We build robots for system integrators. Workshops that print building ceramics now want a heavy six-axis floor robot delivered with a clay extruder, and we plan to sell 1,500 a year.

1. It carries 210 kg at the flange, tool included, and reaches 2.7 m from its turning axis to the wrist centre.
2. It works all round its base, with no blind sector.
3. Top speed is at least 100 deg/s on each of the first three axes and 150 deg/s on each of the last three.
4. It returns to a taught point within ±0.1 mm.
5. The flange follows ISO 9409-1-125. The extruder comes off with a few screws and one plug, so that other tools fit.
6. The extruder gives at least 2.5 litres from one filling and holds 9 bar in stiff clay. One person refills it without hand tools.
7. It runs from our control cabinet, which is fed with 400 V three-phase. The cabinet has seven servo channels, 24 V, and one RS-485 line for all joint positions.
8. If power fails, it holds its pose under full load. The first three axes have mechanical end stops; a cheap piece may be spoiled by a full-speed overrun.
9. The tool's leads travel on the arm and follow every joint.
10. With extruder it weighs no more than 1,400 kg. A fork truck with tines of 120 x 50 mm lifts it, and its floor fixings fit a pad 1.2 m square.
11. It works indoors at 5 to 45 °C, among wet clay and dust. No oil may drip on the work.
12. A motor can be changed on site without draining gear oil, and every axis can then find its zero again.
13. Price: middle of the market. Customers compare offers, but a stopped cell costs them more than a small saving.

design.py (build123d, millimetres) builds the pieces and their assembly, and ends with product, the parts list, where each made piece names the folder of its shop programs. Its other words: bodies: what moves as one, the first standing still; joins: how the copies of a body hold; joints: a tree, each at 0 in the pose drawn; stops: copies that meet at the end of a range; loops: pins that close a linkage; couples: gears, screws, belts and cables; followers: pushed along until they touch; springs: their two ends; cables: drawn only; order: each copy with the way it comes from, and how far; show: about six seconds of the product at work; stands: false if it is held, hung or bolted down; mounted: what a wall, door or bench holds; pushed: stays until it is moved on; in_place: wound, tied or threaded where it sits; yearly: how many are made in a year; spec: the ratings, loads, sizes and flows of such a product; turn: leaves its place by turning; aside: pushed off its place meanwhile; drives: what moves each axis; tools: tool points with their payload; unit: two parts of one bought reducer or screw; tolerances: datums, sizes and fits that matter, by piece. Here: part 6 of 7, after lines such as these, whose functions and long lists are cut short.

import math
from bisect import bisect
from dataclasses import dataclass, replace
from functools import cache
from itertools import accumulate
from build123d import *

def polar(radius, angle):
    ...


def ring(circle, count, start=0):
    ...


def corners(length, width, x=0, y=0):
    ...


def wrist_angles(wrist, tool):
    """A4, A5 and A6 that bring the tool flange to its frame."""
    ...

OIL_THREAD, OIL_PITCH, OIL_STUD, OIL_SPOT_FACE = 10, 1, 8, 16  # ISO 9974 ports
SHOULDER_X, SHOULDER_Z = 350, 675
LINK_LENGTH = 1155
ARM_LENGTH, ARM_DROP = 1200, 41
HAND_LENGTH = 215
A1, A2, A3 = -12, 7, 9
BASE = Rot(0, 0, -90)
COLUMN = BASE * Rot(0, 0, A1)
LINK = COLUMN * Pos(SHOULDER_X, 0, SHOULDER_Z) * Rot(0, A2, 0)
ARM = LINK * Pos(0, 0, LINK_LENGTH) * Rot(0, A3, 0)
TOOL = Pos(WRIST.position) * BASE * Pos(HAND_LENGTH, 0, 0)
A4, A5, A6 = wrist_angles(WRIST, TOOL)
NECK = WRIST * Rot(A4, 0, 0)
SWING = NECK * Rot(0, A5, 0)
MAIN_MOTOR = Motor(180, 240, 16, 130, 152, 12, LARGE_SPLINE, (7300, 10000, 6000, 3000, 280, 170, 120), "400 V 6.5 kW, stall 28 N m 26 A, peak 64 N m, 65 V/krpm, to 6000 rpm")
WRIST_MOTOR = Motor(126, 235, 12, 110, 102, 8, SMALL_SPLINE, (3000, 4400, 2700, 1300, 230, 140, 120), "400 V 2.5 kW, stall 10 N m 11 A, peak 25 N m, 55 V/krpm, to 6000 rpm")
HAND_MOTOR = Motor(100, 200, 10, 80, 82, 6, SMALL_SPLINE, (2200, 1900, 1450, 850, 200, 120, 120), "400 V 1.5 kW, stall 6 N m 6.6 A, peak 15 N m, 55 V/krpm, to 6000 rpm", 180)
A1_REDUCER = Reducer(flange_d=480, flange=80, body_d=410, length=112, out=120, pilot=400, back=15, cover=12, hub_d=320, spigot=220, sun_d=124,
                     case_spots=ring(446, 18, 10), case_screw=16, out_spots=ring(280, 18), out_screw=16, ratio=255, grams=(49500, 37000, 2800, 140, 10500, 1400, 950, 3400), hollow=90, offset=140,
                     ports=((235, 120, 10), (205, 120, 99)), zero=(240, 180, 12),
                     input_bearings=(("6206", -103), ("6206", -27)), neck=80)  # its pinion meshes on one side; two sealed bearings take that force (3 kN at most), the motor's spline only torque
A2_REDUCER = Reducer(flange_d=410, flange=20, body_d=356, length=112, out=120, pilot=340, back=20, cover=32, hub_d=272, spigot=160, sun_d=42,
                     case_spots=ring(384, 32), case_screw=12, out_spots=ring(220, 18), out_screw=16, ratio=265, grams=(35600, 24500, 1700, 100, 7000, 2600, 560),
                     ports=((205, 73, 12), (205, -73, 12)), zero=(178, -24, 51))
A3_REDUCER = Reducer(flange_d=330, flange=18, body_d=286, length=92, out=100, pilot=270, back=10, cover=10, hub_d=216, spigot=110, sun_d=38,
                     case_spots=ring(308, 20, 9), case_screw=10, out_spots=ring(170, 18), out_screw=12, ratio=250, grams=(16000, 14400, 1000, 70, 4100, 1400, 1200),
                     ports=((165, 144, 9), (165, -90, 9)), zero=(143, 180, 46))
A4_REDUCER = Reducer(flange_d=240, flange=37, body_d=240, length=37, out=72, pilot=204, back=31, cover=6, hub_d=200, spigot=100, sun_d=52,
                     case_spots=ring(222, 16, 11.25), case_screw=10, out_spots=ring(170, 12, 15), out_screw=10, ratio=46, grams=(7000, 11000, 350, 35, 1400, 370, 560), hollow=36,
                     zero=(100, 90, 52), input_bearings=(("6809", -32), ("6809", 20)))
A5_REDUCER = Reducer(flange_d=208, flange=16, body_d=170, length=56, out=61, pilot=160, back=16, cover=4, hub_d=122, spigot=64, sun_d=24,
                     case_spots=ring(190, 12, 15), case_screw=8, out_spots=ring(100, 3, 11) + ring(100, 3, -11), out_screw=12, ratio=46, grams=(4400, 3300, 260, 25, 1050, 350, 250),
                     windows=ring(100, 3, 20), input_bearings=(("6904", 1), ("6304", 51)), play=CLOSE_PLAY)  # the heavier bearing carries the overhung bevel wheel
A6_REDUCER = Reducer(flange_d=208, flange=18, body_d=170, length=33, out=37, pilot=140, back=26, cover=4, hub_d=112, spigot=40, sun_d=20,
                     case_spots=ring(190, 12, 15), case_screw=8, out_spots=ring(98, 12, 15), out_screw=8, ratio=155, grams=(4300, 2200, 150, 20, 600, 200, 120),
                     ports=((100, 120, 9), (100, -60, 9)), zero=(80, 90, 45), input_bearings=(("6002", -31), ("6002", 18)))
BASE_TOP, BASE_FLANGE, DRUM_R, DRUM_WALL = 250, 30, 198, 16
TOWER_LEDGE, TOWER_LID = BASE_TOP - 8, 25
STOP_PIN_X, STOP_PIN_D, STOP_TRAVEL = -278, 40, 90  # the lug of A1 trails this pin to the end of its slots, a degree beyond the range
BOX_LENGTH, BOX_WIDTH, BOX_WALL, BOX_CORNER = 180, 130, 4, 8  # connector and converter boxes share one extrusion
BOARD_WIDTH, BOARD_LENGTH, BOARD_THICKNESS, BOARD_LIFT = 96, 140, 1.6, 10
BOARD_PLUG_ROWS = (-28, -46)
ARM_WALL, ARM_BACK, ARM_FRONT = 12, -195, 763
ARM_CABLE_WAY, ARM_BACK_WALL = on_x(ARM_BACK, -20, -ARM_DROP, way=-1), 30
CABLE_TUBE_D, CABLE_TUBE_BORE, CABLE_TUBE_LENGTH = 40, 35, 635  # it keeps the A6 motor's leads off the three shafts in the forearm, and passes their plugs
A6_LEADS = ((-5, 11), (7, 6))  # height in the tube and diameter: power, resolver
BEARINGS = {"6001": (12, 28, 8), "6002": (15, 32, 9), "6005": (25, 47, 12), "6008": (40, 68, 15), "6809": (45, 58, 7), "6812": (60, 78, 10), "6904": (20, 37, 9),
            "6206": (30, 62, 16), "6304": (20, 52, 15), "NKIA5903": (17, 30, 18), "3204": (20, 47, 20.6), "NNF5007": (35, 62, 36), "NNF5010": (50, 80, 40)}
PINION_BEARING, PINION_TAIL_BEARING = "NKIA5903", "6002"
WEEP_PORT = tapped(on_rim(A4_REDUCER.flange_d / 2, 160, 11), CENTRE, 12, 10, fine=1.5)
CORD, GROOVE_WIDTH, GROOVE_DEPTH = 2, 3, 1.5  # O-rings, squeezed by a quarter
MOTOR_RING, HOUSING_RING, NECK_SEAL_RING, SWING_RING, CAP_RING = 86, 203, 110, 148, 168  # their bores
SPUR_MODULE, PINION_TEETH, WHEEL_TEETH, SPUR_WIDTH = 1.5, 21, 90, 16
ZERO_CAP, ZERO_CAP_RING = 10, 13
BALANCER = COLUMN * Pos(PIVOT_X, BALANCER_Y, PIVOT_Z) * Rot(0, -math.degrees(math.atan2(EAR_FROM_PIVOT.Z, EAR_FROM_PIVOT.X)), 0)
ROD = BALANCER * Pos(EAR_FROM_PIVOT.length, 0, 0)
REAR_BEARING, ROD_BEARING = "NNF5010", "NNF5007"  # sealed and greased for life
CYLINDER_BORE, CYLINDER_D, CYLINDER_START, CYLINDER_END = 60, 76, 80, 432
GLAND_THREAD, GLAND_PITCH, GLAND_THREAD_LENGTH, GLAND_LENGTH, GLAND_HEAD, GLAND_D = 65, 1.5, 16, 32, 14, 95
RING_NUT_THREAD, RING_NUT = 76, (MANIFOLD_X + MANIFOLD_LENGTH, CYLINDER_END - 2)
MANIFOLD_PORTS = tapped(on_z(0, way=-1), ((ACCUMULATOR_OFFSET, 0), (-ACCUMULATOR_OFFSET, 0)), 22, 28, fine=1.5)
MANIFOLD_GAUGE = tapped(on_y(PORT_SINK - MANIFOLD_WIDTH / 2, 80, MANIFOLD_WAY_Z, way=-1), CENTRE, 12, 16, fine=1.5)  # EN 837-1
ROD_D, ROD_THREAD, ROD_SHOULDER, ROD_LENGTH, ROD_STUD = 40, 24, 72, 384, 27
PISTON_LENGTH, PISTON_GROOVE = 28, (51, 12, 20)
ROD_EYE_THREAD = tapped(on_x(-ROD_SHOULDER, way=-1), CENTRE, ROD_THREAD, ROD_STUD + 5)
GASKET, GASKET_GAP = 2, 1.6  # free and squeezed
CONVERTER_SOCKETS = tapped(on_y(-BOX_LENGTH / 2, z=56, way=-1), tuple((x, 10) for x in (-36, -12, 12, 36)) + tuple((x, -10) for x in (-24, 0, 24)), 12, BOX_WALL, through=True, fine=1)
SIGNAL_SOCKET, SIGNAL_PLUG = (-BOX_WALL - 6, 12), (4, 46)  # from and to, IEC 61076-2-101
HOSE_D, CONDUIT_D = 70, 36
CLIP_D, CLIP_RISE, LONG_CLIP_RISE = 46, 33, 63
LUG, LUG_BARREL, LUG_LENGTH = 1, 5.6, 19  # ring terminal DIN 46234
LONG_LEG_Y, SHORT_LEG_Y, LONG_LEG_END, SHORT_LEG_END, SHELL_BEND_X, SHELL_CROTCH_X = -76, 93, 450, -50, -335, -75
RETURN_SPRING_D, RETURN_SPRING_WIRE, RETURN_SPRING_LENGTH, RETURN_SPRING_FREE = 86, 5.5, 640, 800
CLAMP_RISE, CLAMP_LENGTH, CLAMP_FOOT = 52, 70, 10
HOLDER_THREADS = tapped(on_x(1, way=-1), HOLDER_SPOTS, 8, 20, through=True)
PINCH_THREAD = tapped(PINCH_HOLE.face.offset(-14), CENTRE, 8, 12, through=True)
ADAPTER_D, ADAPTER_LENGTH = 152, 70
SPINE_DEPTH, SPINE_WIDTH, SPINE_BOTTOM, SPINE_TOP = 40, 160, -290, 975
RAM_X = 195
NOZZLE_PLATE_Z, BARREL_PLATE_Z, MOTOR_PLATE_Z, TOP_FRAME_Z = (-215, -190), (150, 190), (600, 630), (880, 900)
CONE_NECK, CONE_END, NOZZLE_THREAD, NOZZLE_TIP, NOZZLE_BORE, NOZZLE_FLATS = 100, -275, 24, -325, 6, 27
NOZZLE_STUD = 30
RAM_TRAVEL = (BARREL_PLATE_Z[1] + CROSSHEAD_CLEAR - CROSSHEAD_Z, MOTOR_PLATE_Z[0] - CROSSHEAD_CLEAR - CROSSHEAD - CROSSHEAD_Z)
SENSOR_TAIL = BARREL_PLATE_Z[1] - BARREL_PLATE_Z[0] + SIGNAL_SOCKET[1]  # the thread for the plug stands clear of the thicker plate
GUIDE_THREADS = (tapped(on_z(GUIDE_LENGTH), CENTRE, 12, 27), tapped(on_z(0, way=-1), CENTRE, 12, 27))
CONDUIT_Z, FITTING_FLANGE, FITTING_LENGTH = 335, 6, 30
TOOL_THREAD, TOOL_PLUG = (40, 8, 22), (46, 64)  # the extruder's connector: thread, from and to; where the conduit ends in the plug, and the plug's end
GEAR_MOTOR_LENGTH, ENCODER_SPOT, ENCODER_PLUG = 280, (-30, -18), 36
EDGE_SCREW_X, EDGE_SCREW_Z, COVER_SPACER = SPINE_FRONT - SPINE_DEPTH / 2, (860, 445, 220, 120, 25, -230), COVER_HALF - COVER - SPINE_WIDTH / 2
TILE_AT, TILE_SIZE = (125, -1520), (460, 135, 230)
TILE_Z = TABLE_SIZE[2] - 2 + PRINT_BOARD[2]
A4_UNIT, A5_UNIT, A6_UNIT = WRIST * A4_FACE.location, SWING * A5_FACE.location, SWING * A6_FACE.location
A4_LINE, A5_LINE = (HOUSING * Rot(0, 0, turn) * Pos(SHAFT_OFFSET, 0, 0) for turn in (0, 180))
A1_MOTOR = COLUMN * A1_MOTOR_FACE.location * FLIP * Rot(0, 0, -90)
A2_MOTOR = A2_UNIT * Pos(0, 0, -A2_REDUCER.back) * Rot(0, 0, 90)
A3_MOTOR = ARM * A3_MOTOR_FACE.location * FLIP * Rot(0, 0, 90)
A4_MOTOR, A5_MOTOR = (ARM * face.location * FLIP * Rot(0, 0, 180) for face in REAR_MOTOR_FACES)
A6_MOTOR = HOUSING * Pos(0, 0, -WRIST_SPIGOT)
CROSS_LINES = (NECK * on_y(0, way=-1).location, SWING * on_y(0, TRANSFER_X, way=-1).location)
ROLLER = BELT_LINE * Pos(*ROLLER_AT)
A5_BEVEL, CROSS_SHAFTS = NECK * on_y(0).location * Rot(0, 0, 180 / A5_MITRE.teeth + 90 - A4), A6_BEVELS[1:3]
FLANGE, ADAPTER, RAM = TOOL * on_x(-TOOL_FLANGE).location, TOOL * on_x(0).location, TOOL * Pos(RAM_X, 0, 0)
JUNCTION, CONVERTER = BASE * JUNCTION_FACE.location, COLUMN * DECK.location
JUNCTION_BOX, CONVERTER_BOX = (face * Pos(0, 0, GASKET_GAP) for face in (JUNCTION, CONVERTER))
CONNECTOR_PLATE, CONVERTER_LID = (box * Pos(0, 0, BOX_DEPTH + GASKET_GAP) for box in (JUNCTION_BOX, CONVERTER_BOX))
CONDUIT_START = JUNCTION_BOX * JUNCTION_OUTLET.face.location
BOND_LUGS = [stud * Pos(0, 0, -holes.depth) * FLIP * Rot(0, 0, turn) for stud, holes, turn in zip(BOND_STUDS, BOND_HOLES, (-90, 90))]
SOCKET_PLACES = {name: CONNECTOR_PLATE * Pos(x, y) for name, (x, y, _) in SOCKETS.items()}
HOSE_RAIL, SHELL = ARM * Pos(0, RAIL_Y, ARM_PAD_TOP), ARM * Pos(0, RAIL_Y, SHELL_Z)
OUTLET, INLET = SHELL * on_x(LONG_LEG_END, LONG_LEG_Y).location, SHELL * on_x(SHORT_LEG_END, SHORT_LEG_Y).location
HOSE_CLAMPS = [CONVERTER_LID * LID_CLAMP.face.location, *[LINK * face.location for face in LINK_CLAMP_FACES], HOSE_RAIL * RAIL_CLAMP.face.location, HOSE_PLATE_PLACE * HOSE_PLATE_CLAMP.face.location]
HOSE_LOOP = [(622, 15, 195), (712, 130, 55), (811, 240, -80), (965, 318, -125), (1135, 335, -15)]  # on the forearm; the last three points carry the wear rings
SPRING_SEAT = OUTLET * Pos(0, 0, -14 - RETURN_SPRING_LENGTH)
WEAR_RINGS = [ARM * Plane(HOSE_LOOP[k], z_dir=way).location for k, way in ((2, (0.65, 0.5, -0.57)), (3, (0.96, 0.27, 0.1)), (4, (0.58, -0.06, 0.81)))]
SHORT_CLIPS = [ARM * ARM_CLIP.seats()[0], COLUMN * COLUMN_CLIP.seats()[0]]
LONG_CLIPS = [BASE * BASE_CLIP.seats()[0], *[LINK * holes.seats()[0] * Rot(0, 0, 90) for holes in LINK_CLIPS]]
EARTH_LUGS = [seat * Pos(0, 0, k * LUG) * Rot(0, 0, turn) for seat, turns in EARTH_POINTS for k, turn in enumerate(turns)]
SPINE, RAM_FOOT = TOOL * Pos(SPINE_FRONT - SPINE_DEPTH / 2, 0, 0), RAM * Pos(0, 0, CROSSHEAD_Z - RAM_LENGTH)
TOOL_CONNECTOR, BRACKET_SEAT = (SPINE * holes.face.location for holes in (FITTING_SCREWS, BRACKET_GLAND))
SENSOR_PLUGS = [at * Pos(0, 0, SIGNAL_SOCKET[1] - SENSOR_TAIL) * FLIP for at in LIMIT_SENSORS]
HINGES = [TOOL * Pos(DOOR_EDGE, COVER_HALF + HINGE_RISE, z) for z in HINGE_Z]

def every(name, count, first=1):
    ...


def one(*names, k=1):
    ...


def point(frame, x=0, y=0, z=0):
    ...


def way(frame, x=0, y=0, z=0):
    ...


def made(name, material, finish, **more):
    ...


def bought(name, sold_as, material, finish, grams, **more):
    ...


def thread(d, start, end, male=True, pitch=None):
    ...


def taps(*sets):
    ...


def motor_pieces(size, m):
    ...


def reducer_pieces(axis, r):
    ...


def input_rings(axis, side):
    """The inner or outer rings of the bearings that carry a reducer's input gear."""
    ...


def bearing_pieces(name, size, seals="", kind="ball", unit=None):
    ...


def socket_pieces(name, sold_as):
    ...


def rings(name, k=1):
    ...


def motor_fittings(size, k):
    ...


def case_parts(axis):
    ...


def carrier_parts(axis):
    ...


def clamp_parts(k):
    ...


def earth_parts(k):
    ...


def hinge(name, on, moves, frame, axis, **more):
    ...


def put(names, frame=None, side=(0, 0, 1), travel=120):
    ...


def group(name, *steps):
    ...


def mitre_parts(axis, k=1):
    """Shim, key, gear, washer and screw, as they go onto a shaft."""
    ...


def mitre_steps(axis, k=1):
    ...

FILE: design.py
def cartridge_steps(k):
    line = CROSS_LINES[k - 1]
    return [group(f"cartridge {k}", put(f"Bearing cartridge-{k}"), put(f"Cross shaft seal-{k}", line), put(rings("Small bearing", k + 1), line, DOWN), put(f"Cross shaft-{k}", line),
                  put(rings("Pulley bearing", k), line), *mitre_steps("A6", k + 1), put(f"Parallel key-{k}", CROSS_SHAFTS[k - 1], FORE)),
            put(f"@cartridge {k}", line), put(every("Cartridge screw", 4, 4 * k - 3), line)]


def run(body, frame, *points):
    """Points of a cable on one body: (x, y, z), or (x, y, z, dx, dy, dz) where its direction is set."""
    return [(body, Vector(point(frame, *p[:3])), Vector(way(frame, *p[3:])) if p[3:] else None) for p in points]


def directed(path):
    """Where a point has no direction, the cable halves the angle between its neighbours."""
    chords = [Vector(), *((b[1] - a[1]).normalized() for a, b in zip(path, path[1:])), Vector()]
    return [(body, at, (chords[k] + chords[k + 1]).normalized() if along is None else along) for k, (body, at, along) in enumerate(path)]


def lane(path, u, v):
    """A cable's own lane in a bundle that follows path."""
    out, across = [], Vector(1, 0, 0)
    for body, at, along in directed(path):
        across = (across - along * across.dot(along)).normalized()
        out.append((body, at + across * u + along.cross(across) * v, along))
    return out


def cable(d, finish, *parts):
    return {"d": d, "finish": finish, "through": [[body, list(at), list(along)] for body, at, along in directed([p for part in parts for p in part])]}


def into_plug(body, frame, m, side):
    return run(body, frame * m.plug(side), (0, 0, 0, *DOWN))


FORE, AFT, LEFT, RIGHT, UP, DOWN = (1, 0, 0), (-1, 0, 0), (0, 1, 0), (0, -1, 0), (0, 0, 1), (0, 0, -1)
WHITE, BLACK, STEEL, BLUE = "#f1f1ee paint", "#151515 paint", "bright steel", "#2b3190 plastic"
IRON, GEAR_STEEL, SHAFT_STEEL, WELD_STEEL, ALLOY, CAST_ALLOY = "ductile iron", "case-hardening steel 16MnCr5", "alloy steel 42CrMo4", "structural steel S355", "aluminium 6061-T6", "aluminium A356"
# Class 12.9. All but the earth screws are set with a thread locker that also seals, as are the tie nuts, the lock nut, the gland and its ring nut, the piston and the rod eye.
SCREWS = {"Tower screw": "M10x40", "Junction screw": "M6x110", "Converter screw": "M6x110", "Board screw": "M3x6", "Main motor screw": "M12x35", "Wrist motor screw": "M8x30", "Hand motor screw": "M6x25",
          "A1 case screw": "M16x100", "A1 carrier screw": "M16x55", "A2 case screw": "M12x40", "A2 carrier screw": "M16x50", "A3 case screw": "M10x40", "A3 carrier screw": "M12x40",
          "A4 case screw": "M10x55", "A4 carrier screw": "M10x35", "A5 case screw": "M8x40", "A5 carrier screw": "M12x75", "A6 case screw": "M8x30", "A6 carrier screw": "M8x20",
          "Wrist screw": "M10x180", "Cartridge screw": "M5x45", "Oval cover screw": "M6x16", "Ear pin screw": "M6x20", "Rail screw": "M10x20", "Hose clamp screw": "M8x20",
          "Holder screw": "M8x40", "Tube clamp screw": "M8x20", "Pinch screw": "M8x25", "Adapter screw": "M10x40", "Spine screw": "M10x60", "Plate screw": "M8x55", "Guide rod screw": "M12x50", "Ball nut screw": "M6x20",
          "Ram screw": "M5x30", "Gear motor screw": "M6x20", "Earth screw": "M8x12", "Pivot screw": "M10x25", "Fitting screw": "M6x16", "Piston screw": "M6x20", "Retainer screw": "M5x12",
          "Gauge block screw": "M5x30", "Earth stud": "M8x16", "Roller screw": "M6x40", "Stop lug screw": "M16x120", "A5 gear screw": "M8x20", "A6 gear screw": "M5x12"}
PAINTED_OVER = ("A1 case screw", "Stop lug screw", "A2 case screw", "A3 case screw", "A4 case screw", "A4 carrier screw", "Wrist screw", "A5 case screw", "A6 case screw", "Oval cover screw")
RAM_PARTS = [*one("Crosshead", "Ball nut", "Ram", "Clay piston"), *every("Guide bush", 4), *every("Ball nut screw", 4), *every("Ram screw", 4), *every("Piston screw", 2), *every("Barrel O-ring", 2)]

# Cable ways
POWER, SIGNAL, CONDUIT, HOSE = (11, "black rubber"), (6, "#3a3d3f plastic"), (CONDUIT_D, "black plastic"), (HOSE_D, BLUE)
SENSOR_LEAD, EARTH = (4, "black plastic"), (5, "#9db52c plastic")
IN_CLIP, IN_LONG_CLIP = (0, 0, CLIP_RISE, *FORE), (0, 0, LONG_CLIP_RISE, *FORE)
THROUGH_BASE = (run("base", BASE, (-469, -40, 158, *FORE), (-370, -18, 148)) + run("base", LONG_CLIPS[0], IN_LONG_CLIP) + run("base", BASE, (-95, 0, 140, *FORE), (0, 0, 235, *UP))
                + run("column", COLUMN, (0, 0, 415, *UP)))
UP_THE_ARM = (run("column", COLUMN, (20, -70, 520, *RIGHT)) + run("column", SHORT_CLIPS[1], IN_CLIP) + run("column", COLUMN, (140, -365, 475), (280, -375, 585))
              + run("link arm", LINK, (0, -295, 0)) + run("link arm", LONG_CLIPS[1], IN_LONG_CLIP) + run("link arm", LONG_CLIPS[2], IN_LONG_CLIP)
              + run("forearm", ARM, (28, -312, 12), (140, -352, 45), (275, -265, 85), (305, -110, 135, *LEFT), (280, 50, 140))
              + run("forearm", SHORT_CLIPS[0], (0, 0, CLIP_RISE, *AFT), (-200, 0, CLIP_RISE, *AFT)))
SHOULDER_LOOP = ((-430, -405, 640), (-300, -520, 470), (-60, -525, 415), (215, -465, 595))  # the hose hangs deep enough to bend on 3.5 diameters when the link arm leans back
EARTH_LANE = lane(UP_THE_ARM, 17, 0)
BASE_LANES = [lane(THROUGH_BASE, *spot) for spot in ring(26, 6)]
POWER_LANES, SIGNAL_LANES = ([lane(UP_THE_ARM, *spot) for spot in spots] for spots in (corners(12, 12), ((-16, 2), (-15, -12), (-3, -17), (9, -17))))


def on_column(*points):
    return run("column", COLUMN, *points)


def on_forearm(*points):
    return run("forearm", ARM, *points)


def to_board(k):
    """From the back of socket k to its plug on the board."""
    rise = GASKET_GAP + CONVERTER_SOCKETS.face.origin.Z + CONVERTER_SOCKETS.spots[k][1] - BOARD_LIFT - BOARD_THICKNESS
    return run("column", CONVERTER_BOX * CONVERTER_SOCKETS.seats()[k], (0, 0, SIGNAL_SOCKET[0], *DOWN), (0, -rise, -BOARD_PLUG_ROWS[k // 4] - BOX_LENGTH / 2, *RIGHT))


def from_converter(k, x, y):
    """From plug k on the converter box over the A1 motor, then down at x, y."""
    return run("column", CONVERTER_BOX * CONVERTER_SOCKETS.seats()[k], (0, 0, SIGNAL_PLUG[1], *UP), (0, 0, 170, *UP)) + on_column((x, y, 665, *DOWN))


def backward(path):
    return [(body, at, -along) for body, at, along in path[::-1]]


def from_lug(body, k):
    return run(body, (EARTH_LUGS + BOND_LUGS)[k], (LUG_LENGTH, 0, LUG_BARREL / 2, *FORE))


def through_clamp(body, k, side):
    return run(body, HOSE_CLAMPS[k - 1], *[(0, side * y, CLAMP_RISE, 0, side, 0) for y in (-CLAMP_LENGTH / 2, CLAMP_LENGTH / 2)])


def in_forearm(k):
    y, z = ARM_CABLE_WAY.origin.Y, A6_LEADS[k][0] - ARM_DROP
    return on_forearm((-258, 30, z, *RIGHT), *[(ARM_BACK + x, y, z, *FORE) for x in (-10, 75, CABLE_TUBE_LENGTH + 5)])


def into_sensor(k):
    return run("flange", SENSOR_PLUGS[k], *[(0, 0, SIGNAL_PLUG[1] + z, *DOWN) for z in (10, 0)])


CABLES = [
    cable(*POWER, BASE_LANES[0], into_plug("column", A1_MOTOR, MAIN_MOTOR, 1)),
    cable(*POWER, BASE_LANES[5], on_column((80, 40, 560), (190, 55, 690)), into_plug("column", A2_MOTOR, MAIN_MOTOR, 1)),
    cable(*POWER, BASE_LANES[2], POWER_LANES[0], on_forearm((-101, 147, 94)), into_plug("forearm", A3_MOTOR, MAIN_MOTOR, 1)),
    cable(*POWER, BASE_LANES[1], POWER_LANES[3], on_forearm((-200, 121, 115), (-285, 105, 45)), into_plug("forearm", A4_MOTOR, WRIST_MOTOR, 1)),
    cable(*POWER, BASE_LANES[3], POWER_LANES[1], on_forearm((-165, 123, 55), (-235, 105, -100)), into_plug("forearm", A5_MOTOR, WRIST_MOTOR, 1)),
    cable(*POWER, BASE_LANES[4], POWER_LANES[2], on_forearm((-190, 113, 65), (-250, 92, -20)), in_forearm(0), into_plug("forearm", A6_MOTOR, HAND_MOTOR, -1)),
    cable(*SIGNAL, from_converter(4, 16, -36), on_column((-14, -30, 610)), into_plug("column", A1_MOTOR, MAIN_MOTOR, -1)),
    cable(*SIGNAL, from_converter(3, 45, 60), on_column((110, 80, 620, *FORE), (195, 85, 635, *FORE)), into_plug("column", A2_MOTOR, MAIN_MOTOR, -1)),
    cable(*SIGNAL, from_converter(2, 55, 25), SIGNAL_LANES[0], on_forearm((-110, 112, 92), (-125, 125, 10)), into_plug("forearm", A3_MOTOR, MAIN_MOTOR, -1)),
    cable(*SIGNAL, from_converter(0, 30, -30), SIGNAL_LANES[2], on_forearm((-210, 100, 115)), into_plug("forearm", A4_MOTOR, WRIST_MOTOR, -1)),
    cable(*SIGNAL, from_converter(5, 6, -12), SIGNAL_LANES[3], on_forearm((-190, 128, 135), (-262, 140, 40), (-285, 110, -60)), into_plug("forearm", A5_MOTOR, WRIST_MOTOR, -1)),
    cable(*SIGNAL, from_converter(1, 50, -10), SIGNAL_LANES[1], on_forearm((-185, 100, 65), (-245, 82, -10)), in_forearm(1), into_plug("forearm", A6_MOTOR, HAND_MOTOR, 1)),
    cable(*SIGNAL, from_converter(6, 10, 15), backward(lane(THROUGH_BASE, *polar(18, -30))[2:]), run("base", BASE, (-370, 25, 165), (-468, 45, 188, *AFT))),
    cable(12, "black rubber", run("base", SOCKET_PLACES["Tool socket"], (0, 0, -14, *DOWN)), run("base", CONDUIT_START, (0, 0, -BOX_WALL, *UP), (0, 0, FITTING_FLANGE, *UP))),
    cable(*CONDUIT, run("base", CONDUIT_START, (0, 0, FITTING_FLANGE, *UP), (0, 0, FITTING_LENGTH, *UP)), run("base", BASE, (-450, 300, 125), (-450, 490, 100), (-380, 620, 250)), on_column((-200, 590, 530), (-82, 490, 620), (-50, 280, 700), (-200, 165, 810)),
          through_clamp("column", 1, 1)[:1]),
    cable(*HOSE, through_clamp("column", 1, 1), on_column(*SHOULDER_LOOP), through_clamp("link arm", 2, 1), through_clamp("link arm", 3, 1),
          on_forearm((60, -400, 70), (270, -345, 160)), through_clamp("forearm", 4, -1)),
    cable(*CONDUIT, through_clamp("forearm", 4, -1)[1:], on_forearm((440, 50, 112), (345, 172, 75, *AFT), (175, 180, 120), (45, 122, 210)),
          run("forearm", SHELL, (SHORT_LEG_END, SHORT_LEG_Y, 0, *AFT), (SHELL_BEND_X, SHORT_LEG_Y + 34, 0, *AFT), (SHELL_BEND_X - 112, SHORT_LEG_Y - 74, 0, *RIGHT), (SHELL_BEND_X, LONG_LEG_Y - 10, 0, *FORE)),
          run("hose end", SPRING_SEAT, (0, 0, -50, *UP))),

    cable(*HOSE, run("hose end", SPRING_SEAT, (0, 0, -50, *UP)), run("forearm", OUTLET, (0, 0, 35, *UP)), on_forearm(*HOSE_LOOP[:2]),
          *[run("forearm", place, (0, 0, -10, *UP), (0, 0, 10, *UP)) for place in WEAR_RINGS], through_clamp("flange", 5, 1)),
    *[cable(HOSE_D + 22, "black plastic", run("forearm", place, (0, 0, -24, *UP), (0, 0, 24, *UP))) for place in WEAR_RINGS],  # the wear rings are sleeves of the hose
    cable(*CONDUIT, through_clamp("flange", 5, 1)[1:], run("flange", TOOL, (-112, 115, 335)), run("flange", TOOL_CONNECTOR, *[(0, 0, z, *DOWN) for z in TOOL_PLUG[::-1]])),
    cable(10, "black rubber", run("flange", TOOL, (ADAPTER_LENGTH, 0, CONDUIT_Z - 4, *FORE)), run("flange", RAM, (-108, 0, CONDUIT_Z - 5, *FORE), (-80, 0, CONDUIT_Z + 25, *UP), (-80, 0, 545, *UP), (-68, 0, 610, *UP),
                                                                                            (-68, 0, MOTOR_PLATE_Z[1] + 170, *UP))),
    cable(*SIGNAL, run("flange", SPINE, (-SPINE_DEPTH / 2, 0, CONDUIT_Z + 8, 1, 0, 1), *[(8 - SPINE_DEPTH / 2, 0, z, *UP) for z in (CONDUIT_Z + 28, SPINE_TOP - 90)]),
          run("flange", BRACKET_SEAT, (0, 0, -8, *UP), (0, 0, 20, *UP)), run("flange", RAM, (-85, -9, SPINE_TOP + 60, *FORE), (*ENCODER_SPOT, MOTOR_PLATE_Z[1] + GEAR_MOTOR_LENGTH + ENCODER_PLUG, *DOWN))),
    cable(*SENSOR_LEAD, run("flange", RAM, (ADAPTER_LENGTH - RAM_X, 6, CONDUIT_Z + 3, *FORE), (-96, 8, CONDUIT_Z - 1, *FORE), (-80, 8, CONDUIT_Z + 17, *UP), (-80, 8, 560, *UP), (-66, 7.5, 615, *UP), (-66, 20, 675),
                            (-40, 66, 725)), into_sensor(1)),
    cable(*SENSOR_LEAD, run("flange", RAM, (ADAPTER_LENGTH - RAM_X, -7, CONDUIT_Z + 1, *FORE), (-96, -8, CONDUIT_Z, *FORE), (-80, -8, CONDUIT_Z - 18, *DOWN), (-80, 0, 235, *DOWN), (-74, 0, 185, *DOWN), (-74, 0, 145, *DOWN),
                            (-62, 34, 85), (-36, 60, 62)), into_sensor(0)),
    *[cable(5, SIGNAL[1], to_board(k)) for k in range(7)],
    cable(*EARTH, run("base", CONNECTOR_PLATE, (12, -56, -14, *DOWN), (30, -62, -46), (55, -40, -47)), backward(from_lug("base", 7))),
    cable(*EARTH, run("base", CONNECTOR_PLATE, (20, -36, -14, *DOWN), (32, -48, -38), (46, -58, -20)), backward(from_lug("base", 8))),
    cable(*EARTH, run("base", CONNECTOR_PLATE, (16, -46, -14, *DOWN)), run("base", JUNCTION, (42, -48, 25, *DOWN)), backward(from_lug("base", 0))),
    cable(*EARTH, from_lug("base", 1), run("base", JUNCTION, (-39, -35, 12), (-37, -5, -15, *DOWN)), lane(THROUGH_BASE, 0, -18)[2:], on_column((40, -28, 445), (69, -14, 426)), backward(from_lug("column", 2))),
    cable(*EARTH, from_lug("column", 3), on_column((110, 65, 430), (120, -20, 471), (48, 22, 533)), EARTH_LANE[:4], run("link arm", LINK, (4, -369, -81), (-5, -257, -69)), backward(from_lug("link arm", 4))),
    cable(*EARTH, from_lug("link arm", 5), run("link arm", LINK, (-30, -233, 56)), EARTH_LANE[5:], on_forearm((-146, 113, 142), (-200, 85, 135)), backward(from_lug("forearm", 6))),
]


def nozzle_to(x, y, lift, yaw, ram, seconds):
    """A move that brings the upright nozzle to x, y from the tile's rear middle, lift above its top."""
    tip = Pos(TILE_AT[0] + x, TILE_AT[1] + y, TILE_Z + TILE_SIZE[2] + lift) * BASE * Rot(0, 0, yaw)
    tool = tip * Pos(-RAM_X, 0, -NOZZLE_TIP)
    centre = (BASE.inverse() * tool * Pos(-HAND_LENGTH, 0, 0)).position
    out, up, arm = math.hypot(centre.X, centre.Y) - SHOULDER_X, centre.Z - SHOULDER_Z, math.hypot(ARM_LENGTH, ARM_DROP)
    span = math.hypot(out, up)
    a1 = math.degrees(math.atan2(centre.Y, centre.X))
    a2 = math.degrees(math.atan2(out, up) - math.acos((LINK_LENGTH ** 2 + span ** 2 - arm ** 2) / (2 * LINK_LENGTH * span)))
    a3 = math.degrees(math.asin((LINK_LENGTH ** 2 + arm ** 2 - span ** 2) / (2 * LINK_LENGTH * arm)) - math.atan2(ARM_DROP, ARM_LENGTH))
    angles = (a1, a2, a3, *wrist_angles(BASE * Pos(centre) * Rot(0, 0, a1) * Rot(0, a2 + a3, 0), tool))
    move = {f"A{k + 1}": round(angle - drawn, 2) for k, (angle, drawn) in enumerate(zip(angles, (A1, A2, A3, A4, A5, A6)))}
    return {"move": {**move, "ram": ram}, "seconds": seconds}


SHOW = [nozzle_to(-225, -80, 60, -25, 0, 1.2), nozzle_to(-225, -80, 5, -25, -10, 0.3),
        *[nozzle_to(x, y, 5, x / 9, -26 - 16 * k, 0.35) for k, (x, y) in enumerate(((-150, -120), (-75, -95), (0, -135), (75, -95), (150, -120), (225, -80)))],
        nozzle_to(225, -5, 5, 25, -120, 0.25), nozzle_to(0, -5, 5, 0, -145, 0.45), nozzle_to(-225, -5, 5, -25, -170, 0.45), nozzle_to(-520, -560, 480, 20, -165, 1.4)]

product = {
    "name": "Six-axis industrial robot, 210 kg and 2.7 m, with clay extruder",
    "yearly": 1500,
    "pieces": {
        **made("Floor plate", "mild steel S235", BLACK), **made("Base", IRON, BLACK), **made("Column", IRON, WHITE), **made("Link arm", IRON, WHITE), **made("Forearm", CAST_ALLOY, WHITE),
        **made("Tower plate", WELD_STEEL, BLACK), **made("Stop pin", SHAFT_STEEL, "blackened steel"), **made("Junction box", "aluminium 6063-T6", BLACK), **made("Connector plate", ALLOY, BLACK),
        **made("Converter box", "aluminium 6063-T6", BLACK), **made("Converter lid", "mild steel S235", BLACK), **made("Converter board", "FR4", "green"), **made("Box gasket", "rubber", "black rubber"),
        **made("Wrist housing", CAST_ALLOY, WHITE), **made("Wrist neck", IRON, WHITE), **made("Swing housing", CAST_ALLOY, WHITE), **made("Oval cover", ALLOY, WHITE), **made("Reducer cap", ALLOY, WHITE),
        **made("A4 pinion", GEAR_STEEL, STEEL), **made("A5 pinion", GEAR_STEEL, STEEL), **made("A4 wheel", GEAR_STEEL, STEEL), **made("A5 wheel", GEAR_STEEL, STEEL), **made("Gauge block", "steel C45", "blackened steel"),
        **made("Connecting shaft", WELD_STEEL, STEEL), **made("Shaft end", SHAFT_STEEL, STEEL), **made("Coupling sleeve", SHAFT_STEEL, STEEL), **made("Hollow shaft", SHAFT_STEEL, STEEL), **made("Centre shaft", SHAFT_STEEL, STEEL),
        **made("Cross shaft", SHAFT_STEEL, STEEL), **made("Bearing sleeve", ALLOY, "aluminium"), **made("Gear spacer", "steel C45", STEEL),
        **made("Bearing cartridge", "steel C45", STEEL), **made("Tool flange", SHAFT_STEEL, "blackened steel"),
        **made("Pivot pin", SHAFT_STEEL, "blackened steel"), **made("Ear pin", SHAFT_STEEL, "blackened steel"), **made("Rear eye", WELD_STEEL, BLACK), **made("Cylinder bottom", WELD_STEEL, BLACK),
        **made("Cylinder tube", WELD_STEEL, BLACK, threads=[thread(GLAND_THREAD, CYLINDER_END, CYLINDER_END - GLAND_THREAD_LENGTH, False, GLAND_PITCH),
                                                            thread(RING_NUT_THREAD, RING_NUT[0] + 3.5, CYLINDER_END, pitch=GLAND_PITCH)]), **made("Manifold", WELD_STEEL, BLACK),
        **made("Gland", IRON, "blackened steel", threads=[thread(GLAND_THREAD, GLAND_LENGTH - GLAND_THREAD_LENGTH, GLAND_LENGTH - 4, pitch=GLAND_PITCH)]),
        **made("Piston", "cast iron", "grey steel", threads=[thread(ROD_THREAD, 0, PISTON_LENGTH, False)]), **made("Rod eye", "steel C45", BLACK, threads=taps(ROD_EYE_THREAD)),
        **made("Piston rod", SHAFT_STEEL, "chrome", threads=[thread(ROD_THREAD, -ROD_STUD, -6), thread(ROD_THREAD, ROD_LENGTH + 6, ROD_LENGTH + ROD_STUD)]),
        **made("Hose rail", ALLOY, BLACK), **made("Upper shell", "ABS", "#b9c3cb plastic"), **made("Lower shell", "ABS", "#b9c3cb plastic"), **made("Shell collar", "acetal (POM)", "#a9b3bb plastic"),
        **made("Hose guide", "acetal (POM)", "#e8ded2 plastic"), **made("Return spring", "spring steel", STEEL), **made("Holder ring", ALLOY, BLACK, threads=taps(HOLDER_THREADS)), **made("Holder cap", ALLOY, BLACK),
        **made("Holder tube", WELD_STEEL, "blackened steel"), **made("Hose plate", ALLOY, "aluminium"),
        **made("Tool adapter", ALLOY, WHITE), **made("Spine", "aluminium 6063-T6", BLACK), **made("Nozzle plate", ALLOY, "aluminium"), **made("Barrel plate", ALLOY, "aluminium"),
        **made("Motor plate", ALLOY, "aluminium"), **made("Top frame", ALLOY, "aluminium"), **made("Guide rod", "stainless steel 304", "stainless steel", threads=taps(*GUIDE_THREADS)), **made("Crosshead", ALLOY, "aluminium"),
        **made("Ram", ALLOY, "aluminium"), **made("Clay piston", "acetal (POM)", "white plastic"), **made("Barrel", "stainless steel 304", "stainless steel"),
        **made("Cone", "stainless steel 303", "stainless steel", threads=[thread(NOZZLE_THREAD, CONE_END, CONE_END + NOZZLE_STUD, False)]),
        **made("Nozzle", "stainless steel 303", "stainless steel", threads=[thread(NOZZLE_THREAD, CONE_END + 6, CONE_END + NOZZLE_STUD)]),
        **made("Gate bar", ALLOY, "aluminium"), **made("Bearing retainer", "mild steel S235", "zinc steel"),
        **made("Upper cover", "steel DC01", WHITE), **made("Hinge panel", "steel DC01", WHITE), **made("Side panel", "steel DC01", WHITE), **made("Door", "steel DC01", WHITE),
        **made("Manifold collar", WELD_STEEL, "blackened steel", threads=[thread(RING_NUT_THREAD, *RING_NUT, False, GLAND_PITCH)]), **made("Cable bracket", "steel DC01", "zinc steel"),
        **made("Cable tube", ALLOY, "aluminium"),
        **motor_pieces("Main", MAIN_MOTOR), **motor_pieces("Wrist", WRIST_MOTOR), **motor_pieces("Hand", HAND_MOTOR),
        **reducer_pieces("A1", A1_REDUCER), **reducer_pieces("A2", A2_REDUCER), **reducer_pieces("A3", A3_REDUCER),
        **reducer_pieces("A4", A4_REDUCER), **reducer_pieces("A5", A5_REDUCER), **reducer_pieces("A6", A6_REDUCER),
        **bearing_pieces("Pinion bearing", PINION_BEARING, kind="needle roller and angular ball"), **bearing_pieces("Pinion tail bearing", PINION_TAIL_BEARING, "-2RS"),
        **bearing_pieces("Hollow shaft bearing", "6005"), **bearing_pieces("Neck bearing", "6008"), **bearing_pieces("Small bearing", "6001"), **bearing_pieces("Pulley bearing", "6001", "-2RS"),
        **bearing_pieces("Cheek bearing", "6812", "-2RS C4"), **bearing_pieces("Thrust bearing", "3204", "-2RS"),
        **bearing_pieces("Rear bearing", REAR_BEARING, "-2LS", "cylindrical roller"), **bearing_pieces("Rod bearing", ROD_BEARING, "-2LS", "cylindrical roller"),  # static ratings about 150 and 90 kN
        **{name: {"bought": f"ISO4762 {size}", **({"finish": WHITE} if name in PAINTED_OVER else {})} for name, size in SCREWS.items()},
        "Foot bolt": {"bought": "ISO4017 M24x50"}, "Cover screw": {"bought": "ISO7380 M5x10"}, "Tie rod": {"bought": "ROD M12x440"}, "Tie nut": {"bought": "ISO4032 M12"},
        "Tool dowel": {"bought": "ISO2338 10x24"}, "Hinge rivet": {"bought": "RIVET 4x4"}, "Gland O-ring": {"bought": "ORING 57x3"}, "Manifold O-ring": {"bought": "ORING 77x3"}, "Barrel O-ring": {"bought": "ORING 103x4"},
        "Earth nut": {"bought": "ISO4032 M8"}, "Bracket screw": {"bought": "ISO7380 M5x10"}, "Door magnet": {"bought": "MAGNET 12x20"}, "Wrist buffer": {"bought": "FOOT 20x3"},
        "Manifold dowel": {"bought": "ISO2338 6x20"}, "Shell screw": {"bought": "ISO7380 M6x16"},
        **{f"{name} O-ring": {"bought": f"ORING {inside}x{CORD}"} for name, inside in (("Motor", MOTOR_RING), ("Housing", HOUSING_RING), ("Neck", NECK_SEAL_RING), ("Swing", SWING_RING), ("Cap", CAP_RING), ("Cartridge", ZERO_CAP_RING))},
        **bought("Floor anchor", "chemical anchor M20 with nut", "steel", "zinc steel", 160),  # what is in the floor is left out
        **socket_pieces("Motor socket", "motor connector 600 V 60 A, 36 poles"), **socket_pieces("Data socket", "data connector 24 V, 12 poles"), **socket_pieces("Tool socket", "tool connector 400 V 16 A, 17 poles"),
        **bought("Lifting eye", "eye bolt DIN580 M16", "steel", "zinc steel", 290, threads=[thread(16, 0, -27)]),
        **bought("Signal socket", "screened panel socket M12, 8 poles, rear mounting, with O-ring and lead", "brass", "chrome", 18, threads=[thread(12, -BOX_WALL, SIGNAL_SOCKET[1], pitch=1)]),
        **bought("Signal socket nut", "lock nut M12 x 1", "brass", "chrome", 2, threads=[thread(12, 0, 2.8, False, 1)]),
        **bought("Signal plug", "screened moulded plug M12, 8 poles", "brass", "black plastic", 20, threads=[thread(12, SIGNAL_PLUG[0], SIGNAL_SOCKET[1], False, 1)]),
        **bought("Extruder socket", "flanged socket M40, 400 V 16 A, 17 poles", "zinc", "chrome", 170, threads=[thread(*TOOL_THREAD, pitch=1.5)]),
        **bought("Extruder plug", "plug M40 for conduit 36, 400 V 16 A, 17 poles", "zinc", "black plastic", 220, threads=[thread(*TOOL_THREAD, False, 1.5)]),
        **bought("Cable grommet", "split rubber grommet for a bore of 35, for cables 11 and 6", "rubber EPDM", "black rubber", 17),
        **bought("Earth lug", "bare crimp ring terminal M8, 4-6 mm2", "copper", "tin", 2.2), **bought("Conduit fitting", "flanged fitting for corrugated conduit 36", "PA6", "black plastic", 35),
        **bought("Standoff", "hexagon standoff M3 x 10, male and female", "brass", "brass", 2, threads=[thread(3, 0, -6), thread(3, BOARD_LIFT, BOARD_LIFT - 7, False)]),
        **bought("Buffer", "polyurethane buffer 42 x 30 with M10 stud", "polyurethane", "#d8d8d4 plastic", 70, threads=[thread(10, 0, -12)]),
        **bought("Zeroing cartridge", "gauge cartridge M8 with cap, for the mastering probe", "steel", "zinc steel", 22, threads=[thread(8, 0, -10)]),
        **bought("Long zeroing cartridge", "long gauge cartridge M8 with sealing cap, for the mastering probe", "steel", "zinc steel", 64, threads=[thread(8, 0, -10)]),
        **bought("Cable clip", "rubber-lined pipe clip 46 with M8 stud", "steel", "zinc steel", 70, threads=[thread(8, 0, -10)]),
        **bought("Long cable clip", "rubber-lined pipe clip 46 with M8 stud, on a spacer of 30", "steel", "zinc steel", 100, threads=[thread(8, 0, -10)]),
        **bought("Oil plug", "screw plug M10 x 1 with captive seal", "steel", "zinc steel", 8, threads=[thread(OIL_THREAD, 0, -OIL_STUD, pitch=OIL_PITCH)]),
        **bought("Manifold plug", "screw plug M12 x 1.5 with captive seal, 400 bar", "steel", "zinc steel", 16, threads=[thread(12, 0, -12, pitch=1.5)]),
        **bought("Bursting disc", "bursting disc plug M12 x 1.5 with captive seal, 400 bar", "stainless steel", "stainless steel", 27, threads=[thread(12, 0, -12, pitch=1.5)]),
        **bought("Gland screw", "cup point set screw ISO 4029 M6 x 16", "steel", "blackened steel", 2.9, threads=[thread(6, 0, -16)]),
        **bought("Manifold back-up ring", "back-up ring 78 x 82.8 x 1.5, 90 Shore A", "rubber NBR", "black rubber", 1.1),
        **bought("Gland back-up ring", "back-up ring 57.2 x 62 x 1.5, 90 Shore A", "rubber NBR", "black rubber", 0.8),
        **bought("Charging valve", "test coupling M10 x 1 with check valve, captive seal and cap, 630 bar", "steel", "zinc steel", 70, threads=[thread(OIL_THREAD, 0, -OIL_STUD, pitch=OIL_PITCH)]),
        **bought("Accumulator seal", "bonded sealing washer M22", "steel", "zinc steel", 3), **bought("Gauge seal", "bonded sealing washer M12", "steel", "zinc steel", 1.8),
        **bought("Cross shaft seal", "rotary shaft seal 16 x 24 x 7, type A", "rubber FKM", "black rubber", 3), **bought("Rod wiper", "rod wiper 40 x 48 x 3.8", "rubber NBR", "black rubber", 3),
        **bought("Stop buffer", "buffer sleeve of polyurethane rubber, 90 Shore A, 60 x 40 x 60", "rubber AU", "black rubber", 115),
        **bought("A5 dowel", "hardened diamond locating pin 10 x 24, shank s6, head d7", "steel", STEEL, 12.4), **bought("Tower dowel", "hardened dowel pin ISO 8734 20 x 50", "steel", STEEL, 123),
        **bought("Diamond pin", "diamond locating pin 10 x 24, shank m6, head d7", "steel", STEEL, 12.4),
        **bought("Cover spacer", "hexagon standoff M5 x 28, male and female", "steel", "zinc steel", 11.8, threads=[thread(5, 0, -8), thread(5, COVER_SPACER, COVER_SPACER - 10, False)]),
        **bought("Cable gland", "cable gland M12 x 1.5", "brass", "chrome", 14, threads=[thread(12, 0, -6, pitch=1.5)]),
        **bought("Cable gland nut", "lock nut M12 x 1.5", "brass", "chrome", 2, threads=[thread(12, 0, 2.8, False, 1.5)]),
        **bought("Sleeve shim", "shim ring 61 x 67, 0.3 to 0.7", "steel", STEEL, 2.3), **bought("A5 pinion shim", "shim ring 40 x 48, 0.3 to 0.7", "steel", STEEL, 2.1),
        **bought("A5 wheel shim", "shim ring DIN 988 20 x 28, 0.3 to 0.7", "steel", STEEL, 1.2), **bought("A6 shim", "shim ring 12 x 17, 0.3 to 0.7", "steel", STEEL, 0.4),
        **bought("A5 gear key", "parallel key DIN6885 B 6 x 6 x 20", "steel", STEEL, 5.7), **bought("A5 gear washer", "hardened washer DIN 6340 8.4 x 23 x 4", "steel", "blackened steel", 11.3),
        **bought("A6 gear key", "parallel key DIN6885 B 4 x 4 x 10", "steel", STEEL, 1.3), **bought("A6 gear washer", "thick washer DIN 7349 5.3 x 15 x 2", "steel", STEEL, 2.4),
        **bought("Transfer pulley", "flanged timing pulley 40-5M-15, bore 12 with keyway", "steel", STEEL, 260), **bought("Transfer belt", "timing belt 405-5M-15", "rubber CR", "black rubber", 22),
        **bought("Roller hub", "eccentric tension roller 30 x 15", "steel", STEEL, 95), **bought("Belt roller", "eccentric tension roller 30 x 15", "steel", STEEL, 38),
        **bought("Breather", "sintered breather M5", "brass", "brass", 3, threads=[thread(5, 0, -5)]), **bought("Pinion seal", "rotary shaft seal 17 x 28 x 7, type A", "rubber FKM", "black rubber", 5),
        **bought("Weep plug", "flush drain plug M12 x 1.5 with wire gauze", "brass", "chrome", 5, threads=[thread(WEEP_PORT.d, 0, -8, pitch=WEEP_PORT.pitch)]),
        **bought("Holder pin", "slotted spring pin ISO 8752 6 x 40", "spring steel", "blackened steel", 5.3), **bought("Tube plug", "ribbed end plug for tube 30 x 4", "HDPE", "black plastic", 2.3, flexible=True),
        **bought("Thumb screw", "knurled thumb screw M5 x 16, with collar", "stainless steel", "stainless steel", 17, threads=[thread(5, 0, -16)]),
        **bought("Lock nut", "bearing lock nut DIN 981 KM4", "steel", STEEL, 19, threads=[thread(20, 0, 6, False, 1)]),
        **bought("Pinion circlip", "shaft circlip DIN 471 15 x 1", "spring steel", "blackened steel", 0.9, flexible=True),
        **bought("Gear circlip", "shaft circlip DIN 471 12 x 1", "spring steel", "blackened steel", 0.5, flexible=True), **bought("Parallel key", "parallel key DIN6885 A 4 x 4 x 16", "steel", STEEL, 1.9),
        **bought("A5 bevel pinion", "mitre gear module 2, 28 teeth, hardened and ground, splined hub", "steel", STEEL, 390), **bought("A5 bevel wheel", "mitre gear module 2, 28 teeth, hardened and ground, bore 20 with keyway", "steel", STEEL, 220),
        **bought("A6 bevel gear", "mitre gear module 2, 18 teeth, hardened and ground, bore 12 with keyway", "steel", STEEL, 55),
        **bought("Guide bush", "sintered bush 20 x 26 x 25", "bronze", "bronze", 37), **bought("Ram buffer", "rubber stop sleeve for a 20 mm rod, 34 x 28", "rubber NBR", "black rubber", 21),
        **bought("Accumulator", "diaphragm accumulator 0.95 l, 400 bar", "steel", BLACK, 5200, threads=[thread(MANIFOLD_PORTS.d, 0, -20, pitch=MANIFOLD_PORTS.pitch)]),
        **bought("Pressure gauge", "pressure gauge 63, 600 bar, back entry", "stainless steel", "stainless steel", 210, threads=[thread(MANIFOLD_GAUGE.d, 0, -12, pitch=MANIFOLD_GAUGE.pitch)]),
        **bought("Rod seal", "rod seal 40 x 48 x 5.8, 400 bar", "rubber NBR", "black rubber", 4), **bought("Piston seal", "piston seal 60 x 51 x 7.8, 400 bar", "rubber NBR", "black rubber", 8),
        **bought("Shell latch", "over-centre spring clip", "stainless steel", "chrome", 45), **bought("Spring holder", "split ring for corrugated hose 70", "PA6", "black plastic", 120),
        **bought("Shell washer", "large washer ISO 7093 M6", "steel", "zinc steel", 2.8),
        **bought("Hose clamp", "split hose clamp 70 with foot", "PA6", "black plastic", 380), **bought("Tube clamp", "flanged tube clamp 30", "aluminium", "aluminium", 340, threads=taps(PINCH_THREAD)),
        **bought("Ball screw", "ball screw and nut 25 x 5, 16.9 kN", "bearing steel", STEEL, 1700, threads=[thread(20, BEARINGS["3204"][2], BEARINGS["3204"][2] + 8, pitch=1)]),
        **bought("Ball nut", "ball screw and nut 25 x 5, 16.9 kN", "bearing steel", "grey steel", 370),
        **bought("Gear motor", "servo gear motor 400 V 750 W with brake and multi-turn encoder, planetary 10 to 1, 20 N m", "steel", BLACK, 5200),
        **bought("Gear motor output", "servo gear motor 400 V 750 W with brake and multi-turn encoder, planetary 10 to 1, 20 N m", "steel", STEEL, 1300),
        **bought("Limit sensor", "inductive sensor M12 x 75 for an M12 plug, 24 V, 8 mm on all metals", "brass", "chrome", 36, threads=[thread(12, 0, -SENSOR_TAIL, pitch=1)]),
        **bought("Sensor plug", "moulded plug M12, 4 poles", "brass", "black plastic", 18, threads=[thread(12, SIGNAL_PLUG[0], SIGNAL_SOCKET[1], False, 1)]),
        **bought("Fixed leaf", "surface hinge 40 x 40", "zinc", BLACK, 20), **bought("Door leaf", "surface hinge 40 x 40", "zinc", BLACK, 18),
        **bought("Table", "work table of slotted profile 45", "aluminium", "aluminium", 28000, prop=True), **bought("Print board", "drying board", "plywood", "white paint", 800, prop=True),
        **bought("Clay tile", "printed clay tile", "clay", "#b59d87 paint", 11000, prop=True),
    },
    "bodies": {
        "base": one("Base"),
        "column": [*one("Column", "Lifting eye", "Converter box", "Converter lid", "Converter board", "Pivot pin", "Pivot screw", "Rear bearing inner"), *every("Converter screw", 4), *every("Signal socket", 7), *every("Standoff", 6),
                   *every("Signal socket nut", 7), *every("Signal plug", 7), *every("Oil plug", 4), *every("Box gasket", 2), "Buffer-4", "Cable clip-2", *earth_parts(2),
                   *every("Board screw", 6), *case_parts("A1"), *every("A1 case screw", 14), *case_parts("A2"), *every("A2 case screw", 32), *motor_fittings("Main", 1),
                   *motor_fittings("Main", 2), *clamp_parts(1), *every("Stop lug screw", 4), *input_rings("A1", "outer")],
        "link arm": [*one("Link arm", "Buffer", "Ear pin", "Rod bearing inner"), *every("Ear pin screw", 3), *carrier_parts("A2"), *every("A2 carrier screw", 18), *carrier_parts("A3"), *every("A3 carrier screw", 18),
                     *clamp_parts(2), *clamp_parts(3), *every("Long cable clip", 2, 2), *earth_parts(3), *every("Zeroing cartridge", 2, 2)],
        "forearm": [*one("Forearm", "Cable clip", "Wrist housing", "Hollow shaft bearing outer", "Hose rail", "Lower shell", "Upper shell", "Hose guide", "Return spring"), *every("Buffer", 2, 2),
                    *case_parts("A3"), *every("A3 case screw", 20), *case_parts("A4"), *every("A4 case screw", 8), *every("Wrist screw", 8), *every("Pinion bearing outer", 2),
                    *one("Motor O-ring", "Housing O-ring", "Weep plug", "Cable tube"), *every("Cable grommet", 2), *every("Pinion tail bearing outer", 2),
                    *every("Pinion seal", 3), *earth_parts(4), *every("Oil plug", 4, 5), "A4 input bearing outer-1",
                    *motor_fittings("Main", 3), *motor_fittings("Wrist", 1), *motor_fittings("Wrist", 2), *motor_fittings("Hand", 1),
                    *every("Rail screw", 4), *every("Shell screw", 6), *every("Shell latch", 6), *every("Shell collar", 2), *every("Shell washer", 6), *clamp_parts(4), "Zeroing cartridge-4"],
        "neck": [*one("Wrist neck", "Bearing sleeve", "Neck bearing outer", "Bearing cartridge", "Cheek bearing inner", "Neck O-ring", "Pulley bearing outer"), "Small bearing outer-2", *every("Cartridge screw", 4),
                 *carrier_parts("A4"), *every("A4 carrier screw", 12), *carrier_parts("A5"), *every("A5 carrier screw", 6), *every("A5 dowel", 3),
                 *one("Sleeve shim", "Cross shaft seal"), *every("Oil plug", 2, 9), "A4 input bearing outer-2", *input_rings("A5", "outer")],
        "swing": [*one("Swing housing", "Oval cover", "Reducer cap", "Cheek bearing outer", "Swing O-ring", "Cap O-ring"), "Bearing cartridge-2", "Small bearing outer-3", "Pulley bearing outer-2", *every("Cartridge screw", 4, 5),
                  *every("Oval cover screw", 8), *case_parts("A5"), *every("A5 case screw", 12), *case_parts("A6"), *every("A6 case screw", 12), "Zeroing cartridge-5", *every("Wrist buffer", 2),
                  *one("Transfer belt", "Roller hub", "Roller screw", "A6 input bearing outer", "Long zeroing cartridge", "Cartridge O-ring"), "Cross shaft seal-2", *every("Oil plug", 3, 11)],
        "flange": [*one("Tool flange", "Tool adapter", "Holder ring", "Holder cap", "Holder tube", "Hose plate", "Tube clamp", "Pinch screw", "Spine", "Nozzle plate", "Barrel plate", "Motor plate",
                        "Top frame", "Barrel", "Cone", "Nozzle", "Thrust bearing outer", "Gear motor", "Upper cover", "Hinge panel", "Side panel", "Holder pin", "Tube plug", "Bearing retainer"),
                   *one("Extruder socket", "Extruder plug", "Cable bracket", "Cable gland", "Cable gland nut"), *every("Bracket screw", 2), *every("Cover spacer", 12), "Tool dowel-1", *every("Diamond pin", 2), "A6 input bearing outer-2",
                   "Barrel O-ring-3", *every("Door magnet", 2), *every("Fitting screw", 2), *every("Retainer screw", 4), *every("Gate bar", 2), *every("Thumb screw", 4), *every("Ram buffer", 4),
                   *carrier_parts("A6"), *every("A6 carrier screw", 12), *clamp_parts(5), *every("Holder screw", 2), *every("Tube clamp screw", 4), *every("Adapter screw", 6),
                   *every("Spine screw", 4), *every("Plate screw", 8), *every("Guide rod", 4), *every("Guide rod screw", 4), *every("Tie rod", 4), *every("Tie nut", 12),
                   *every("Gear motor screw", 4), *every("Limit sensor", 2), *every("Sensor plug", 2), *every("Cover screw", 32), *every("Fixed leaf", 3), *every("Hinge rivet", 6)],
        **{f"A{k} rotor": [f"Main motor rotor-{k}", f"A{k} input gear-1", *input_rings(f"A{k}", "inner")] for k in (1, 2, 3)},
        **{f"A{k + 3} rotor": [*one("Wrist motor rotor", "Connecting shaft", "Coupling sleeve", "Pinion circlip", "Pinion bearing inner", "Pinion tail bearing inner", k=k), f"A{k + 3} pinion-1",
                               *every("Shaft end", 2, 2 * k - 1)] for k in (1, 2)},
        "A4 input": one("A4 input gear", "A4 wheel") + input_rings("A4", "inner"),
        "A5 shaft": one("Hollow shaft", "A5 wheel", "Hollow shaft bearing inner", "A5 bevel pinion", "A5 pinion shim", "Neck bearing inner", "Small bearing outer"),
        "A5 input": one("A5 input gear") + mitre_parts("A5") + input_rings("A5", "inner"),
        "A6 rotor": one("Hand motor rotor", "Centre shaft", "Small bearing inner", "Gear spacer") + mitre_parts("A6"),
        **{f"A6 cross shaft {k}": [*one("Cross shaft", "Parallel key", "Gear circlip", "Transfer pulley", "Pulley bearing inner", k=k), *mitre_parts("A6", k + 1), f"Small bearing inner-{k + 1}"] for k in (1, 2)},
        "A6 input": ["A6 input gear-1", *mitre_parts("A6", 4), *input_rings("A6", "inner")],
        "belt roller": ["Belt roller-1"],
        "cylinder": [*one("Cylinder tube", "Rear eye", "Rear bearing outer", "Cylinder bottom", "Manifold", "Pressure gauge", "Gland", "Gland O-ring", "Rod seal", "Breather"), *every("Accumulator", 2),
                     *one("Manifold plug", "Bursting disc", "Manifold dowel", "Gland screw", "Gland back-up ring"), *every("Manifold back-up ring", 2),
                     *one("Manifold collar", "Gauge seal", "Rod wiper"), *every("Manifold O-ring", 2), *every("Accumulator seal", 2), *every("Charging valve", 2)],
        "rod": one("Piston rod", "Piston", "Piston seal", "Rod eye", "Rod bearing outer"),
        "ram": RAM_PARTS,
        "ball screw": one("Ball screw", "Thrust bearing inner", "Lock nut", "Gear motor output"),
        "trailing stop": one("Stop pin", "Stop buffer"),
        "hose end": ["Spring holder-1"],
        "door": ["Door-1", *every("Door leaf", 3), *every("Hinge rivet", 6, 7)],
    },

    "joins": [
        *[[a, b, "press"] for a, b in [
            ("A4 wheel-1", "A4 input gear-1"), ("A5 wheel-1", "Hollow shaft-1"), ("Manifold dowel-1", "Manifold-1"), ("Cable tube-1", "Forearm-1"), *[(name, "Cable tube-1") for name in every("Cable grommet", 2)],
            *[(f"{bearing} {side}-{k}", name) for k in (1, 2) for bearing in ("Pinion bearing", "Pinion tail bearing") for side, name in (("inner", f"A{k + 3} pinion-1"), ("outer", "Wrist housing-1"))],
            *[(ring_name, f"{name}-{k}") for k in (1, 2) for side, name in (("inner", "Cross shaft"), ("outer", "Bearing cartridge")) for ring_name in (f"Small bearing {side}-{k + 1}", f"Pulley bearing {side}-{k}")],
            ("Small bearing inner-1", "Centre shaft-1"), ("Small bearing outer-1", "A5 bevel pinion-1"), ("Hollow shaft bearing inner-1", "Hollow shaft-1"),
            ("Neck bearing inner-1", "A5 bevel pinion-1"), ("Neck bearing outer-1", "Wrist neck-1"), ("Cheek bearing outer-1", "Swing housing-1"),
            ("Thrust bearing inner-1", "Ball screw-1"), ("Thrust bearing outer-1", "Motor plate-1"), ("Rear bearing outer-1", "Rear eye-1"), ("Rear bearing inner-1", "Pivot pin-1"), ("Rod bearing outer-1", "Rod eye-1"),
            *[(f"{a}-{k}", f"{b}-{k}") for k in (1, 2) for a, b in (("Transfer pulley", "Cross shaft"), ("Cross shaft seal", "Bearing cartridge"))], ("Stop buffer-1", "Stop pin-1"),
            *[(name, "A5 carrier-1") for name in every("A5 dowel", 3)], *[(name, "Base-1") for name in every("Tower dowel", 2)], *[(name, "Tool adapter-1") for name in ("Tool dowel-1", *every("Diamond pin", 2))],
            ("Holder pin-1", "Holder ring-1"), ("Holder pin-1", "Holder tube-1"), ("Tube plug-1", "Holder tube-1"), *[(name, "Wrist housing-1") for name in every("Pinion seal", 3)],
            *[(name, "Crosshead-1") for name in every("Guide bush", 4)], *[(f"Ram buffer-{k}", f"Guide rod-{3 - 2 * (k % 2)}") for k in (1, 2, 3, 4)]]],
        ["Rear eye-1", "Cylinder bottom-1", "weld"], ["Cylinder bottom-1", "Cylinder tube-1", "weld"],  # MAG fillet welds, all round
        *[[f"Shaft end-{k}", f"Connecting shaft-{(k + 1) // 2}", "weld"] for k in (1, 2, 3, 4)],  # TIG, turning between centres; then straightened and balanced
        *[[latch, shell, "clamp"] for latch in every("Shell latch", 6) for shell in one("Upper shell", "Lower shell")],
        ["Holder ring-1", "Tool adapter-1", "clamp"], ["Holder cap-1", "Tool adapter-1", "clamp"], ["Tube clamp-1", "Holder tube-1", "clamp"], ["Hose guide-1", "Shell collar-1", "snap"],
        ["Door magnet-1", "Nozzle plate-1", "glue"], ["Door magnet-2", "Barrel plate-1", "glue"], *[[name, "Swing housing-1", "glue"] for name in every("Wrist buffer", 2)],
        ["Print board-1", "Table-1", "rests"], ["Clay tile-1", "Print board-1", "rests"],
    ],
    "joints": [
        hinge("A1", "base", "column", COLUMN * Pos(0, 0, BASE_TOP + 60), UP, range=[-185 - A1, 185 - A1]),
        hinge("A2", "column", "link arm", LINK, LEFT, range=[-50 - A2, 85 - A2]),
        hinge("A3", "link arm", "forearm", ARM, LEFT, range=[-210 - A3, 65 - A3]),
        hinge("A4", "forearm", "neck", NECK, FORE, range=[-350 - A4, 350 - A4]),
        hinge("A5", "neck", "swing", SWING, LEFT, range=[-125 - A5, 125 - A5]),
        hinge("A6", "swing", "flange", TOOL, FORE, range=[-350 - A6, 350 - A6]),
        hinge("A1 rotor", "column", "A1 rotor", A1_MOTOR, DOWN), hinge("A2 rotor", "column", "A2 rotor", A2_MOTOR, DOWN), hinge("A3 rotor", "forearm", "A3 rotor", A3_MOTOR, UP),
        hinge("A4 input", "forearm", "A4 input", A4_UNIT, UP), hinge("A4 rotor", "forearm", "A4 rotor", A4_LINE, UP),
        # The drives of A5 and A6 pass through A4, and that of A6 through A5: each shaft is listed on one of the two links that carry its bearings
        hinge("A5 input", "neck", "A5 input", NECK, LEFT), hinge("A5 shaft", "neck", "A5 shaft", NECK, FORE), hinge("A5 rotor", "forearm", "A5 rotor", A5_LINE, UP),
        hinge("A6 input", "swing", "A6 input", A6_UNIT, UP), hinge("A6 cross shaft 2", "swing", "A6 cross shaft 2", CROSS_LINES[1], DOWN),
        hinge("A6 cross shaft 1", "swing", "A6 cross shaft 1", CROSS_LINES[0], DOWN), hinge("A6 rotor", "neck", "A6 rotor", A6_MOTOR, UP), hinge("belt roller", "swing", "belt roller", ROLLER, DOWN),
        {**hinge("trailing stop", "base", "trailing stop", BASE * Pos(STOP_PIN_X, 0, TOWER_LEDGE), LEFT, range=[-STOP_TRAVEL, STOP_TRAVEL]), "type": "slide"},
        hinge("cylinder", "column", "cylinder", BALANCER, LEFT),
        {**hinge("rod", "cylinder", "rod", BALANCER, FORE, range=[-10, 243]), "type": "slide"},
        {**hinge("ram", "flange", "ram", RAM, UP, range=list(RAM_TRAVEL)), "type": "slide"},
        hinge("ball screw", "flange", "ball screw", RAM * Pos(0, 0, MOTOR_PLATE_Z[0]), UP),
        {**hinge("hose return", "forearm", "hose end", SPRING_SEAT * Pos(0, 0, -25), UP, range=[0, 350], slack=True), "type": "slide"},  # a ring clamped on the hose, whose pull against the spring sets its place and ends its travel
        hinge("door", "flange", "door", HINGES[1], UP, range=[0, 180], holds_by=["Door magnet-2", "Door-1"]),
    ],
    "stops": [{"joint": "door", "at": 0, "between": ["Door-1", "Door magnet-2"]}, *[{"joint": "trailing stop", "at": side * STOP_TRAVEL, "between": ["Stop pin-1", "Base-1"]} for side in (1, -1)],
              *[{"joint": "ram", "at": end, "between": ["Crosshead-1", f"Ram buffer-{k}"]} for end, k in zip(RAM_TRAVEL, (1, 3))]],
    "followers": [{"joint": "trailing stop", "between": ["Stop buffer-1", "A1 reducer case-1"], "pushed": True}],
    "springs": [{"copy": "Return spring-1", "from": ["hose end", point(SPRING_SEAT)], "to": ["forearm", point(SPRING_SEAT, z=RETURN_SPRING_LENGTH)]}],
    "loops": [{"between": ["rod", "link arm"], "at": point(ROD), "axis": way(ROD, *LEFT)}],
    "couples": [  # each has one driver; the controller also turns the A5 motor with A4, and the A6 motor with A4 and A5
        *[{"follows": follower, "drive": axis, "ratio": ratio, "between": one(f"{axis} input gear", f"{axis} {part}"), "unit": True} for follower, axis, ratio, part in [
            ("A1 rotor", "A1", A1_REDUCER.ratio, "reducer case"), ("A2 rotor", "A2", A2_REDUCER.ratio, "carrier"), ("A3 rotor", "A3", A3_REDUCER.ratio, "reducer case"),
            ("A4 input", "A4", A4_REDUCER.ratio, "carrier"), ("A5 input", "A5", -A5_REDUCER.ratio, "reducer case"), ("A6 input", "A6", A6_REDUCER.ratio, "carrier")]],
        {"follows": "A4 rotor", "drive": "A4 input", "ratio": -WHEEL_TEETH / PINION_TEETH, "between": one("A4 pinion", "A4 wheel")},
        {"follows": "A5 shaft", "drive": "A5 input", "ratio": 1, "between": one("A5 bevel pinion", "A5 bevel wheel")},
        {"follows": "A5 rotor", "drive": "A5 shaft", "ratio": -WHEEL_TEETH / PINION_TEETH, "between": one("A5 pinion", "A5 wheel")},
        {"follows": "A6 cross shaft 2", "drive": "A6 input", "ratio": 1, "between": ["A6 bevel gear-3", "A6 bevel gear-4"]},
        {"follows": "A6 cross shaft 1", "drive": "A6 cross shaft 2", "between": every("Transfer pulley", 2), "belt": "Transfer belt-1"},
        {"follows": "A6 rotor", "drive": "A6 cross shaft 1", "ratio": -1, "between": ["A6 bevel gear-1", "A6 bevel gear-2"]},
        {"follows": "ball screw", "drive": "ram", "ratio": -72, "between": one("Ball screw", "Ball nut"), "unit": True},
    ],
